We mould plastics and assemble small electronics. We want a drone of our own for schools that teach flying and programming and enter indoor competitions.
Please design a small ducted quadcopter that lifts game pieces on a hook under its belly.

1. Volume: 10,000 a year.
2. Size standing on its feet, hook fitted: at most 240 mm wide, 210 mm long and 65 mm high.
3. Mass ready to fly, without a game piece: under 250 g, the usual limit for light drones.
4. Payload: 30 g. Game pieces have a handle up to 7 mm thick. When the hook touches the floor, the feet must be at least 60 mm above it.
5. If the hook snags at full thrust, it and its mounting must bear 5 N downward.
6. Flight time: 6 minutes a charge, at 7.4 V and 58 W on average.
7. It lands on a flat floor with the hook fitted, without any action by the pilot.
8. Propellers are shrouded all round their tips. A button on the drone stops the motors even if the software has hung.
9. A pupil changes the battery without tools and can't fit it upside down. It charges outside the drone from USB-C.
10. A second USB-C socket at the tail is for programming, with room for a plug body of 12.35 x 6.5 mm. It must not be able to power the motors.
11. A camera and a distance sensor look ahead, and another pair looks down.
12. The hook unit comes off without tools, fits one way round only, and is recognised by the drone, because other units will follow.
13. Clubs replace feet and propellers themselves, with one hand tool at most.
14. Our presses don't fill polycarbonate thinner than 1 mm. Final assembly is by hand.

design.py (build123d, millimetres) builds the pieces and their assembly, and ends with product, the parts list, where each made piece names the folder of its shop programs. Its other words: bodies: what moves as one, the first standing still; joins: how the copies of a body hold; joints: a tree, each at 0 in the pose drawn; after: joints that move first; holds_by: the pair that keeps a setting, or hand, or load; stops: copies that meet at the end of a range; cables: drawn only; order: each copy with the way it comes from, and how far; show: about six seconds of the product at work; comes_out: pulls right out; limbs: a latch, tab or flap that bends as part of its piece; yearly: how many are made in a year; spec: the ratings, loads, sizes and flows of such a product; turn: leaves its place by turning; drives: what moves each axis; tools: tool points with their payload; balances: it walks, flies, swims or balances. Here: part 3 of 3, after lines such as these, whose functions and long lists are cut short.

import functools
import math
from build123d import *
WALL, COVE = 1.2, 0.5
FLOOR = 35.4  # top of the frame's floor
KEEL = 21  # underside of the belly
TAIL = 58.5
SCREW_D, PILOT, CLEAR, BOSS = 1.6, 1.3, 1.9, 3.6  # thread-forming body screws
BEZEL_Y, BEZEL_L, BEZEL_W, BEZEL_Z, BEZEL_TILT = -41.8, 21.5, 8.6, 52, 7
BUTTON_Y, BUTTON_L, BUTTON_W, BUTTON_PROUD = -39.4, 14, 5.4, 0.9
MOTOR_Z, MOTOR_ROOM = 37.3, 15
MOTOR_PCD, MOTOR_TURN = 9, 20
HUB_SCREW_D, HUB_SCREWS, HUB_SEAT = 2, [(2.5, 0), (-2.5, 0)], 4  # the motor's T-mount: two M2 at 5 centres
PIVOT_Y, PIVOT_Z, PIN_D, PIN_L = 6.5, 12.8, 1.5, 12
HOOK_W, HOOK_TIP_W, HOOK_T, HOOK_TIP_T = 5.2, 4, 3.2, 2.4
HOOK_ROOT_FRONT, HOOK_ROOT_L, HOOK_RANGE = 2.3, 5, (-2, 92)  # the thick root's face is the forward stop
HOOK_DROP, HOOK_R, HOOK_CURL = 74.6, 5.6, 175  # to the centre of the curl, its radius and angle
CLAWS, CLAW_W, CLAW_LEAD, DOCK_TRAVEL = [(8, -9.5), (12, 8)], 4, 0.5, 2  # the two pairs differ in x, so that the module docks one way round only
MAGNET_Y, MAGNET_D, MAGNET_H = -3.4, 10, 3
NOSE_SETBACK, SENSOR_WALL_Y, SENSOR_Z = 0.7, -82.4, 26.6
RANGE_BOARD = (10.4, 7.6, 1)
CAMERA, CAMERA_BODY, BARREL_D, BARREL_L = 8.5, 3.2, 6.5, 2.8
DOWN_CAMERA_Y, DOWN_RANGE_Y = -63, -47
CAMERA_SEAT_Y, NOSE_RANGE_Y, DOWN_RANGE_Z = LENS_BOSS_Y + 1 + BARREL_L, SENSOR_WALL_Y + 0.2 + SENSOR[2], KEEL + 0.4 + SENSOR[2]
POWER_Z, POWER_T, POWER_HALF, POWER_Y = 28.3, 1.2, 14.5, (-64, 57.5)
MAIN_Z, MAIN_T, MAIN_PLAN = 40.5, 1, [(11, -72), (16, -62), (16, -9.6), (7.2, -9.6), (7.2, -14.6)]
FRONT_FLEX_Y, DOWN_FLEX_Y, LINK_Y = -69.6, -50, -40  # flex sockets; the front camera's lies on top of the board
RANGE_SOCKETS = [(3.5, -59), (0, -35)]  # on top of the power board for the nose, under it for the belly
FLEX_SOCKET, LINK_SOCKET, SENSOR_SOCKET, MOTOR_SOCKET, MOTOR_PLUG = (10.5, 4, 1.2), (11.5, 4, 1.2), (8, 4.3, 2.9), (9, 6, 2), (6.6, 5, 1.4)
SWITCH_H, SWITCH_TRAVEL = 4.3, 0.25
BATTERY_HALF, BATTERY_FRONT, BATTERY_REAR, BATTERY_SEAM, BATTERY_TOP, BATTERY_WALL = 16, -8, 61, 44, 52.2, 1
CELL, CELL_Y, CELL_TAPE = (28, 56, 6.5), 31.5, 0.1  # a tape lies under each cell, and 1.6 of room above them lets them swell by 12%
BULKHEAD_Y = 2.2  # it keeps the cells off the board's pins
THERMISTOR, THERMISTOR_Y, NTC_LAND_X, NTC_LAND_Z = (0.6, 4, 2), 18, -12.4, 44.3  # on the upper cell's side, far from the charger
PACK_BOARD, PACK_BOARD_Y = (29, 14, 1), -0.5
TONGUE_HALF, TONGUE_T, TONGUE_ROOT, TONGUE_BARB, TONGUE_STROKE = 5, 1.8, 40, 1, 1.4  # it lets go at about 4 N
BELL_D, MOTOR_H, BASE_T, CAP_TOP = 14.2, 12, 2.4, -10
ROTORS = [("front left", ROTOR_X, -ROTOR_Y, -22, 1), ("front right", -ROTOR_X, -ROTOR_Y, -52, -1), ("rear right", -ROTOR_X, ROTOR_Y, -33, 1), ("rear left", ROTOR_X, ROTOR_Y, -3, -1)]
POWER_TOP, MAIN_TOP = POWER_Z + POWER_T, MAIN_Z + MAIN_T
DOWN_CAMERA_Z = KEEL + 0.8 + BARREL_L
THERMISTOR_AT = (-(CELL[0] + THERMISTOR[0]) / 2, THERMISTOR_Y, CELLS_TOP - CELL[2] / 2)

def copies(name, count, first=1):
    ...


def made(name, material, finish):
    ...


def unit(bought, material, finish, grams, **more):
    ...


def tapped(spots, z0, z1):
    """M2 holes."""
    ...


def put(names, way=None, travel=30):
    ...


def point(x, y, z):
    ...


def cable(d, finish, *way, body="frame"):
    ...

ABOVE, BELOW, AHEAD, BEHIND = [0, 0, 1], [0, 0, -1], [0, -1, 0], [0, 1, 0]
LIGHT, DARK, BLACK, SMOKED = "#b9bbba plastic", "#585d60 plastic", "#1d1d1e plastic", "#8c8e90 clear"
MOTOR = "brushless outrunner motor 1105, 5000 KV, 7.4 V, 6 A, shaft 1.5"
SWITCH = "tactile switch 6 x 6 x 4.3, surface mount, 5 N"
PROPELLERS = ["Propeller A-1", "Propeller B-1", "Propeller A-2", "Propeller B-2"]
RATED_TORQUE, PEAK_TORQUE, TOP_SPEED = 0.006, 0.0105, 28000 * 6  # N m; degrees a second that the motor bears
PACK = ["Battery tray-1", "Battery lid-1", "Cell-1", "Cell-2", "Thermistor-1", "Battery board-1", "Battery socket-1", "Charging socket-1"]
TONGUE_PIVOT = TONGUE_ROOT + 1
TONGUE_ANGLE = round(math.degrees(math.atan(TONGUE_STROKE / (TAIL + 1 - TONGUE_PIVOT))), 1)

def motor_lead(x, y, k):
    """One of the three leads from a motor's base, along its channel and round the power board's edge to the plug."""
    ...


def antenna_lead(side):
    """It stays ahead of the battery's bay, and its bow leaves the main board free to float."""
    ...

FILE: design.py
def thermistor_lead(k):
    """One of two leads along the cell's side and through the seam of the bulkhead to its land."""
    (x, y, z), land, high = THERMISTOR_AT, PACK_BOARD_Y + PACK_BOARD[2], NTC_LAND_Z
    return cable(0.3, "black rubber", ((x, y - THERMISTOR[1] / 2, z + 0.5 * k), AHEAD), ((x, BULKHEAD_Y + 6, high + 0.3 * k), AHEAD),
                 ((NTC_LAND_X + 0.6 * k, BULKHEAD_Y + 1, high), AHEAD), ((NTC_LAND_X + 0.6 * k, land, high), AHEAD), body="battery")


def nose_range_lead(u):
    """One core of the lead from the nose's range board to the top of the power board; it swings round the downward camera's flex."""
    (x, y), back, z = RANGE_SOCKETS[0], NOSE_RANGE_Y + RANGE_BOARD[2] + SENSOR_SOCKET[2] / 2, POWER_TOP + SENSOR_SOCKET[2] / 2
    return cable(0.6, "grey rubber", ((u, back, SENSOR_Z - 0.8), ABOVE), ((u, back, SENSOR_Z + 2.4), ABOVE), ((u + 1.5, back + 3, SENSOR_Z + 5.2), (1, 1, 0)),
                 ((u + 7.5, RISER_Y, z + 0.4), BEHIND), ((x + u, y - 2.6, z), BEHIND), ((x + u, y + 0.8, z), BEHIND))

def belly_range_lead(u):
    """One core of the lead from the belly's range board to the underside of the power board. Its loop lets the belly be lowered to unplug it."""
    y, low, high = RANGE_SOCKETS[1][1], DOWN_RANGE_Z + RANGE_BOARD[2] + SENSOR_SOCKET[2] / 2, POWER_Z - SENSOR_SOCKET[2] / 2
    out, back, turn_x, floor = DOWN_RANGE_Y + 7.1 - u, y - 7.2 + u, 9.5 + 0.9 * u, KEEL + WALL + 0.6
    way = [((u, DOWN_RANGE_Y - 0.8, low), BEHIND), ((u, DOWN_RANGE_Y + 2.6, low), BEHIND), ((4.5, out, low - 1.2), (1, 0, -0.4)), ((turn_x, out, floor), (1, 0, 0)),
           ((turn_x + 2.2, (out + back) / 2, (floor + high) / 2), ABOVE), ((turn_x, back, high), (-1, 0, 0)), ((5, back, high), (-1, 0, 0)), ((u, y - 2.4, high), BEHIND), ((u, y + 0.8, high), BEHIND)]
    return cable(0.6, "grey rubber", *way)


def flex(finish, *way):
    """A flat flex lead on the middle plane, through rows of y, z and heading."""
    return cable(0.3, finish, *(((0, y, z), heading) for y, z, heading in way))


FLEX_Z, FRONT_FLEX_Z, LINK_Z, RISER_Y = MAIN_Z - FLEX_SOCKET[2] / 2, MAIN_TOP + FLEX_SOCKET[2] / 2, POWER_TOP + LINK_SOCKET[2] / 2, DOWN_CAMERA_Y - 6.4
CAMERA_BACK = CAMERA_SEAT_Y + CAMERA_BODY

product = {
    "name": "Ducted competition quadcopter with passive hook module",
    "yearly": 10000,
    "pieces": {
        **made("Frame", "PA6-GF30", BLACK), **made("Canopy", "PC-ABS", LIGHT), **made("Belly", "PC-ABS", DARK), **made("Nose carrier", "ABS", BLACK),
        **made("Bezel", "PC", "clear"), **made("Button", "PC", "#f4511e plastic"),
        **made("Guard", "PA6", DARK), **made("Duct", "PA6", DARK), **made("Foot", "PA6", DARK),
        **made("Propeller A", "PA6", SMOKED), **made("Propeller B", "PA6", SMOKED),  # clear amorphous polyamide, which fills blades this thin
        **made("Battery tray", "PC-ABS V0", DARK), **made("Battery lid", "PC-ABS V0", DARK),
        **made("Module housing", "PC-ABS", DARK), **made("Module lid", "PC-ABS", DARK), **made("Hook", "PA6", LIGHT),
        **made("Power board", "FR4", BLACK), **made("Main board", "FR4", BLACK), **made("Range board", "FR4", BLACK),
        **made("Battery board", "FR4", BLACK), **made("Module board", "FR4", BLACK),
        **made("Heat spreader", "aluminium 6063-T6", "aluminium"), **made("Thermal pad", "rubber", "#7f9fc0 plastic"),
        **made("Barometer foam", "foam", "dark grey plastic"), **made("Barometer ring", "foam", "white plastic"),
        "Motor base": unit(MOTOR, "aluminium 7075", "black anodised", 1.1, threads=tapped([(MOTOR_PCD / 2 * c, MOTOR_PCD / 2 * s) for c, s in ((1, 0), (0, 1), (-1, 0), (0, -1))], 0, -BASE_T)),
        "Motor stator": unit(MOTOR, "silicon steel", "steel", 1.5),
        "Motor windings": unit(MOTOR, "copper", "copper", 0.9),
        "Motor bearing": unit(MOTOR, "bearing steel", "steel", 0.12),
        "Motor bell": unit(MOTOR, "aluminium and steel", "black anodised", 1.6, threads=tapped(HUB_SCREWS, -MOTOR_H, CAP_TOP)),
        "Motor magnets": unit(MOTOR, "NdFeB", "nickel", 1.2),
        "Motor shaft": unit(MOTOR, "hardened steel", "steel", 0.22),
        # the three kinds of M2 screw carry a nylon locking patch, which their names leave out
        "Front motor screw": {"bought": "ISO10642 M2x6", "finish": "steel"},
        "Propeller screw": {"bought": f"ISO4762 M{HUB_SCREW_D}x6", "finish": "blackened steel"},
        "Rear motor screw": {"bought": "ISO10642 M2x5", "finish": "steel"},
        **{f"{name} screw": {"bought": f"TAPPING {SCREW_D}x{length}", "finish": "blackened steel"}
           for name, length in (("Power board", 6), ("Main board", 8), ("Canopy", 6), ("Flank", 10), ("Nose", 6), ("Belly", 6), ("Guard", 8), ("Tab", 8), ("Module", 6))},
        "Battery header": unit("battery blade header with guide ribs, keyed, 4 blades, 25 A", "PA6 and gilded copper alloy", "black plastic", 2.5),
        "Battery socket": unit("battery blade socket, keyed, 4 ways, 25 A", "PA6 and gilded copper alloy", "black plastic", 1.2),
        "Dock contacts": unit("spring-pin connector, 5 ways, 2.54 pitch, 2 A", "PA6 and gilded brass", "black plastic", 0.7),
        "USB socket": unit("USB-C receptacle, top mount", "stainless steel", "steel", 0.6),
        "Charging socket": unit("USB-C receptacle, upright, 5 V 3 A", "stainless steel", "steel", 0.6),  # in the pack's front face: the pack is charged out of the drone
        "Motor socket": unit("wire-to-board socket, keyed, 3 ways, 2.0 pitch, 6.5 A", "PA6", "black plastic", 0.2),
        "Motor plug": unit("wire-to-board plug, keyed, 3 ways, 2.0 pitch, 6.5 A", "PA6", "white plastic", 0.1),
        "Flex socket": unit("flat flex socket, 16 ways, 0.5 pitch", "PA6", "white plastic", 0.1),
        "Link socket": unit("flat flex socket, 18 ways, 0.5 pitch", "PA6", "white plastic", 0.11),
        "Sensor socket": unit("JST SH socket with its plug, 6 ways", "PA6", "white plastic", 0.15),
        "Coax socket": unit("U.FL socket with its plug", "gilded brass", "brass", 0.04),
        "Grommet": unit("silicone gel damping grommet 5 x 4.4 for a 3.4 hole, 1.5 N/mm", "silicone", "blue rubber", 0.06),
        "Grommet sleeve": unit("flanged spacer sleeve 1.7 x 2.4 x 4", "brass", "brass", 0.11),
        "Processor": unit("vision processor with stacked memory, BGA 10 x 10, 1.2 W", "epoxy and silicon", "black plastic", 0.3),
        "Radio module": unit("dual-band WiFi and Bluetooth module 12 x 12 with shield, 3.3 V", "plated steel", "steel", 0.6),
        "Antenna": unit("self-adhesive flex antenna 2.4 and 5 GHz", "polyimide", "black plastic", 0.04),
        "Camera": unit("camera module 8.5 x 8.5 with lens and flex socket, 3.3 V", "plastic and glass", "black plastic", 0.7),
        "Range sensor": unit("time-of-flight sensor VL53L1X", "glass and epoxy", "#d8d8d8 plastic", 0.04),
        "Switch body": unit(SWITCH, "pa6", "black plastic", 0.25),
        "Switch plunger": unit(SWITCH, "pom", "grey plastic", 0.025),
        "Cell": unit("lithium polymer pouch cell 652856 with tabs, 3.7 V, 1 Ah, 30 C", "aluminium laminate", "aluminium", 22),
        "Thermistor": unit("film thermistor NTC 10 k with two leads", "polyimide", "black plastic", 0.02),
        "Pickup magnet": {"bought": f"MAGNET {MAGNET_D}x{MAGNET_H}"},
        "Hook pin": {"bought": f"ISO2338 {PIN_D}x{PIN_L}"},
    },
    "bodies": {
        "frame": ["Frame-1"],
        **{f"{name} rotor": [f"Motor bell-{k}", f"Motor magnets-{k}", f"Motor shaft-{k}", PROPELLERS[k - 1], *copies("Propeller screw", 2, 2 * k - 1)] for k, (name, *_) in enumerate(ROTORS, 1)},
        "hook": ["Hook-1"],
        "button": ["Button-1", "Switch plunger-1"],
        "battery": PACK,
    },
    "joins": [
        *[[f"Duct-{k}", f"Guard-{k}", "weld"] for k in (1, 2)],
        *[[f"Foot-{k}", f"Guard-{(k + 1) // 2}", "snap"] for k in range(1, 5)],
        *[[name, "Power board-1", "solder"] for name in ("Battery header-1", "Dock contacts-1", "USB socket-1", "Link socket-2", *copies("Motor socket", 4), *copies("Sensor socket", 2, 3))],
        *[[f"Motor plug-{k}", f"Motor socket-{k}", "press"] for k in range(1, 5)],  # a plug that its contacts grip and a hand pulls
        *[[name, "Main board-1", "solder"] for name in ("Processor-1", "Radio module-1", "Switch body-1", "Link socket-1", *copies("Coax socket", 2), *copies("Flex socket", 2))],
        # the ring and the pad are adhesive on both faces, and the foam is dry
        ["Barometer ring-1", "Main board-1", "glue"], ["Barometer foam-1", "Barometer ring-1", "glue"], ["Thermal pad-1", "Processor-1", "glue"], ["Heat spreader-1", "Thermal pad-1", "glue"],
        *[[f"{name}-{k}", f"Range board-{k}", "solder"] for name in ("Range sensor", "Sensor socket") for k in (1, 2)],
        ["Camera-1", "Nose carrier-1", "glue"], ["Range board-1", "Nose carrier-1", "glue"], ["Camera-2", "Belly-1", "glue"], ["Range board-2", "Belly-1", "glue"],
        ["Bezel-1", "Canopy-1", "glue"], *[[name, "Frame-1", "glue"] for name in copies("Antenna", 2)],
        *[[name, "Battery board-1", "solder"] for name in ("Battery socket-1", "Charging socket-1", *copies("Cell", 2))],
        ["Cell-1", "Battery tray-1", "glue"], ["Cell-2", "Cell-1", "glue"], ["Thermistor-1", "Cell-2", "glue"], ["Battery lid-1", "Battery tray-1", "weld"],  # tapes; an ultrasonic weld
        ["Pickup magnet-1", "Module housing-1", "glue"],
        ["Module lid-1", "Belly-1", "snap"],  # four rigid claws carry the module, and a latch that a finger pulls down keeps them engaged
    ],
    "joints": [
        *[{"name": name, "type": "hinge", "on": "frame", "moves": f"{name} rotor", "at": point(x, y, MOTOR_Z - MOTOR_H / 2), "axis": [0, 0, 1]} for name, x, y, _, _ in ROTORS],
        {"name": "hook", "type": "hinge", "on": "frame", "moves": "hook", "at": point(0, PIVOT_Y, PIVOT_Z), "axis": [1, 0, 0], "range": list(HOOK_RANGE), "holds_by": "load"},  # it hangs free, and the floor folds it
        {"name": "button", "type": "slide", "on": "frame", "moves": "button", "at": point(0, BUTTON_Y, BEZEL_Z), "axis": BELOW, "range": [0, SWITCH_TRAVEL], "holds_by": ["Switch body-1", "Switch plunger-1"]},
        {"name": "battery", "type": "slide", "on": "frame", "moves": "battery", "at": point(0, CELL_Y, BATTERY_SEAM), "axis": BEHIND, "range": [0, TAIL - BATTERY_FRONT + 8], "comes_out": True,
         "after": {"battery latch": TONGUE_ANGLE}, "holds_by": ["Battery tray-1", "Frame-1"]},
    ],
    "limbs": [
        {"name": "battery latch", "of": "Frame-1", "box": [[-TONGUE_HALF - 0.5, TONGUE_PIVOT, FLOOR - TONGUE_T - 0.5], [TONGUE_HALF + 0.5, BATTERY_REAR + 6, FLOOR + TONGUE_BARB + 0.5]],
         "at": point(0, TONGUE_PIVOT, FLOOR - TONGUE_T / 2), "axis": [-1, 0, 0], "range": [0, TONGUE_ANGLE]},
    ],
    "stops": [
        {"joint": "hook", "at": HOOK_RANGE[0], "between": ["Hook-1", "Module housing-1"]}, {"joint": "hook", "at": HOOK_RANGE[1], "between": ["Hook-1", "Module lid-1"]},
        {"joint": "battery", "at": 0, "between": ["Battery tray-1", "Frame-1"]}, {"joint": "battery latch", "at": TONGUE_ANGLE, "between": ["battery latch", "Belly-1"]},
        {"joint": "button", "at": SWITCH_TRAVEL, "between": ["Switch plunger-1", "Switch body-1"]},
    ],
    "drives": [{"joint": name, "by": [f"Motor stator-{k}", f"Motor bell-{k}"], "rated": RATED_TORQUE, "peak": PEAK_TORQUE, "speed": TOP_SPEED} for k, (name, *_) in enumerate(ROTORS, 1)],
    "tools": [{"on": "Hook-1", "at": point(0, PIVOT_Y - HOOK_R, PIVOT_Z - HOOK_DROP - HOOK_R + HOOK_TIP_T / 2), "payload_kg": 0.03}],
    "balances": True,
    # Rails and what they feed:
    #   pack 7.4 V, 8 A in hover, 22 A peak: two cells with a 30 A fuse between them -> protection switches on the battery board -> blade connector -> main switch -> shunt -> all that follows
    #   on and off: the button's own chip on the power board closes the main switch; held for 1.5 s it opens it, whatever the firmware does; off, the drone draws 6 uA
    #   each motor, 5.3 A from the rail at most: gate drivers and bridge on the power board -> keyed plug -> three leads in the arm's channel; sensorless, braked electrically;
    #     a shunt, amplifier and comparator of its own cut the bridge's lower switches at 6 A, pulse by pulse, and tell its controller, which stops a blocked rotor
    #   5 V 2 A: step-down converter on the power board -> resettable fuse -> dock contacts, and by a blocking switch and the link flex -> the main board's 3.3 V and 0.9 V converters;
    #     the USB socket at the tail opens that switch and joins behind it by a diode, so that it feeds the logic alone
    #   3.3 V 1 A on the main board: flight controller, inertial sensor, barometer, memory, radio (two coaxial leads), both cameras (a flex each), and the processor's 1.8 V
    #   3.3 V 0.3 A on the power board: current amplifier and both rangefinders (a lead with six-way plugs each)
    #   stop: the lock line, pulled to off, disables all four controllers; a press of the button pulls it down in hardware, and the flight controller at the pilot's emergency stop
    #   charging 5 V 1.1 A: USB-C on the pack -> balancing step-up charger with lamp -> cells at 0.7 A; its thermistor lies on a cell (two leads)
    "cables": [
        *[motor_lead(x, y, k) for _, x, y, _, _ in ROTORS for k in (-1, 0, 1)],
        *[antenna_lead(side) for side in (1, -1)],
        # each flex has a fold, so that it can be plugged while its two ends are held apart
        flex("#b8741a plastic", (CAMERA_BACK, FLEX_Z, BEHIND), (CAMERA_BACK + 1, FLEX_Z, BEHIND), (CAMERA_BACK + 3, FLEX_Z - 2, BELOW), (CAMERA_BACK + 3, FLOOR + 0.5, BELOW), (CAMERA_BACK + 5, FLOOR - 1.5, BEHIND),
             (CAMERA_BACK + 7, FLOOR + 0.5, ABOVE), (CAMERA_BACK + 7, FRONT_FLEX_Z - 2, ABOVE), (CAMERA_BACK + 9, FRONT_FLEX_Z, BEHIND), (FRONT_FLEX_Y, FRONT_FLEX_Z, BEHIND)),
        flex("#b8741a plastic", (DOWN_CAMERA_Y - CAMERA / 2, POWER_Z - 1, AHEAD), (RISER_Y - 2, DOWN_CAMERA_Z - 1, AHEAD), (RISER_Y - 4, DOWN_CAMERA_Z - 1, AHEAD), (RISER_Y - 6, DOWN_CAMERA_Z + 1, ABOVE),
             (RISER_Y - 4, DOWN_CAMERA_Z + 3, BEHIND), (RISER_Y - 2, DOWN_CAMERA_Z + 3, BEHIND), (RISER_Y, DOWN_CAMERA_Z + 5, ABOVE), (RISER_Y, FLOOR, ABOVE),
             (RISER_Y + 2, FLOOR + 2, BEHIND), (DOWN_FLEX_Y - 10, FLOOR + 2, BEHIND), (DOWN_FLEX_Y - 3, FLEX_Z, BEHIND), (DOWN_FLEX_Y, FLEX_Z, BEHIND)),
        flex("white plastic", (LINK_Y, FLEX_Z, BEHIND), (LINK_Y + 2.5, FLEX_Z, BEHIND), (LINK_Y + 13, FLOOR + 3.8, BEHIND), (LINK_Y + 14.5, FLOOR + 2.3, BELOW), (LINK_Y + 13, FLOOR + 0.8, AHEAD),
             (LINK_Y + 3.5, FLOOR + 0.8, AHEAD), (LINK_Y + 2, FLOOR - 0.7, BELOW), (LINK_Y + 3.5, FLOOR - 2.2, BEHIND), (LINK_Y + 5, LINK_Z + 1.5, BELOW), (LINK_Y + 3.5, LINK_Z, AHEAD), (LINK_Y, LINK_Z, AHEAD)),
        *[nose_range_lead(k - 2.5) for k in range(5)],
        *[belly_range_lead(2.5 - k) for k in range(4)],
        *[thermistor_lead(k) for k in (-1, 1)],
    ],
    "order": [
        put("Frame-1"),
        *[put([*(f"Motor {part}-{k}" for part in ("base", "stator", "windings", "bell", "magnets", "shaft")), *copies("Motor bearing", 2, 2 * k - 1)], BELOW) for k in range(1, 5)],
        put([*copies("Front motor screw", 8), *copies("Rear motor screw", 8)], ABOVE),
        {"group": "power", "steps": [put("Power board-1"), put(["Battery header-1", "Link socket-2", "Sensor socket-3"], ABOVE),
                                     put(["Dock contacts-1", "USB socket-1", "Sensor socket-4", *copies("Motor socket", 4)], BELOW)]},
        {"put": ["@power"], "path": [[0, 0, -2], [0, 0, -30]]},
        put(copies("Power board screw", 6), BELOW),
        put(["Motor plug-1", "Motor plug-4"], [1, 0, 0], 12), put(["Motor plug-2", "Motor plug-3"], [-1, 0, 0], 12),
        put("Antenna-1", [-1, 0, 0], 5), put("Antenna-2", [1, 0, 0], 5),
        *[{"group": f"rangefinder {k}", "steps": [put(f"Range board-{k}"), put(f"Range sensor-{k}", way), put(f"Sensor socket-{k}", [-v for v in way])]} for k, way in ((1, AHEAD), (2, BELOW))],
        {"group": "nose", "steps": [put("Nose carrier-1"), put("Camera-1", BEHIND), put("@rangefinder 1", BEHIND)]},
        # the nose comes with both its leads, and the rangefinder's is plugged through the floor's front window
        put("@nose", AHEAD), put(copies("Nose screw", 2), BELOW),
        {"group": "main", "steps": [put("Main board-1"), put(["Processor-1", "Radio module-1", "Flex socket-1", *copies("Coax socket", 2)], ABOVE), put(["Switch body-1", "Switch plunger-1"], ABOVE),
                                    put(["Flex socket-2", "Link socket-1"], BELOW), put(copies("Grommet", 4), ABOVE), put(copies("Grommet sleeve", 4), ABOVE),
                                    put(["Barometer ring-1", "Thermal pad-1"], ABOVE), put(["Barometer foam-1", "Heat spreader-1"], ABOVE)]},
        # the three flex leads are plugged in the main board before it is lowered, and the antennas after it; the canopy is a plain cover without a lead
        put("@main", ABOVE), put(copies("Main board screw", 4), ABOVE),
        {"group": "top", "steps": [put("Canopy-1"), put("Bezel-1", BELOW), put("Button-1", BELOW)]},
        # its jaws slide over the nose carrier with the tail held up, and then it swings down
        {"put": ["@top"], "turn": {"at": point(0, -87, -10), "axis": [1, 0, 0], "angle": 5}, "path": [[0, -16, 5], [0, 0, 45]]},
        put([*copies("Canopy screw", 2), *copies("Flank screw", 2)], BELOW),
        {"group": "belly", "steps": [put("Belly-1"), put("Camera-2", ABOVE), put("@rangefinder 2", ABOVE)]},
        put("@belly", BELOW), put(copies("Belly screw", 4), BELOW),
        *[step for k in (1, 2) for step in ({"group": f"side {k}", "steps": [put(f"Guard-{k}"), put(f"Duct-{k}", ABOVE), put(copies("Foot", 2, 2 * k - 1), BELOW)]}, put(f"@side {k}", BELOW, 40))],
        put([*copies("Guard screw", 4), *copies("Tab screw", 4)], BELOW),
        put(PROPELLERS, BELOW), put(copies("Propeller screw", 8), BELOW),
        {"group": "hook", "steps": [put("Hook-1"), put("Hook pin-1", [-1, 0, 0], 15)]},
        {"group": "module", "steps": [put("Module housing-1"), put(["Pickup magnet-1", "Module board-1"], ABOVE), {"put": ["@hook"], "path": [[0, 0, 9], [0, 35, 0]]},
                                      put("Module lid-1", ABOVE), put(copies("Module screw", 2), ABOVE)]},
        {"put": ["@module"], "path": [[0, DOCK_TRAVEL, 0], [0, 0, -25]]},
        # both cells are soldered to the board on the bench and folded together, and this core goes into the tray as one
        {"group": "core", "steps": [put("Battery board-1"), put(["Battery socket-1", "Charging socket-1"], AHEAD), put("Cell-1", BEHIND), put("Cell-2", BEHIND), put("Thermistor-1", [-1, 0, 0], 10)]},
        {"group": "battery", "steps": [put("Battery tray-1"), put("@core", ABOVE), put("Battery lid-1", ABOVE)]},
        put("@battery", BEHIND, 80),
    ],
    "show": [
        {"move": {"button": SWITCH_TRAVEL}, "seconds": 0.3}, {"move": {"button": 0}, "light": True, "seconds": 0.3},
        *[{"move": {**{name: hand * turns * 360 for name, _, _, _, hand in ROTORS}, "hook": hook}, "seconds": seconds, "steady": True}
          for turns, hook, seconds in ((1, 0, 1), (4, 20, 1.4), (7, 85, 1.6), (10, 0, 1.6))],
    ],
    "spec": {"size": [217.5, 187.5, None], "grams": 239, "volts": 7.4, "watts": 58, "run_hours": 0.1,
             "loads": [{"on": "Hook-1", "newtons": 5, "way": BELOW}]},  # the hook snagged at full thrust
}
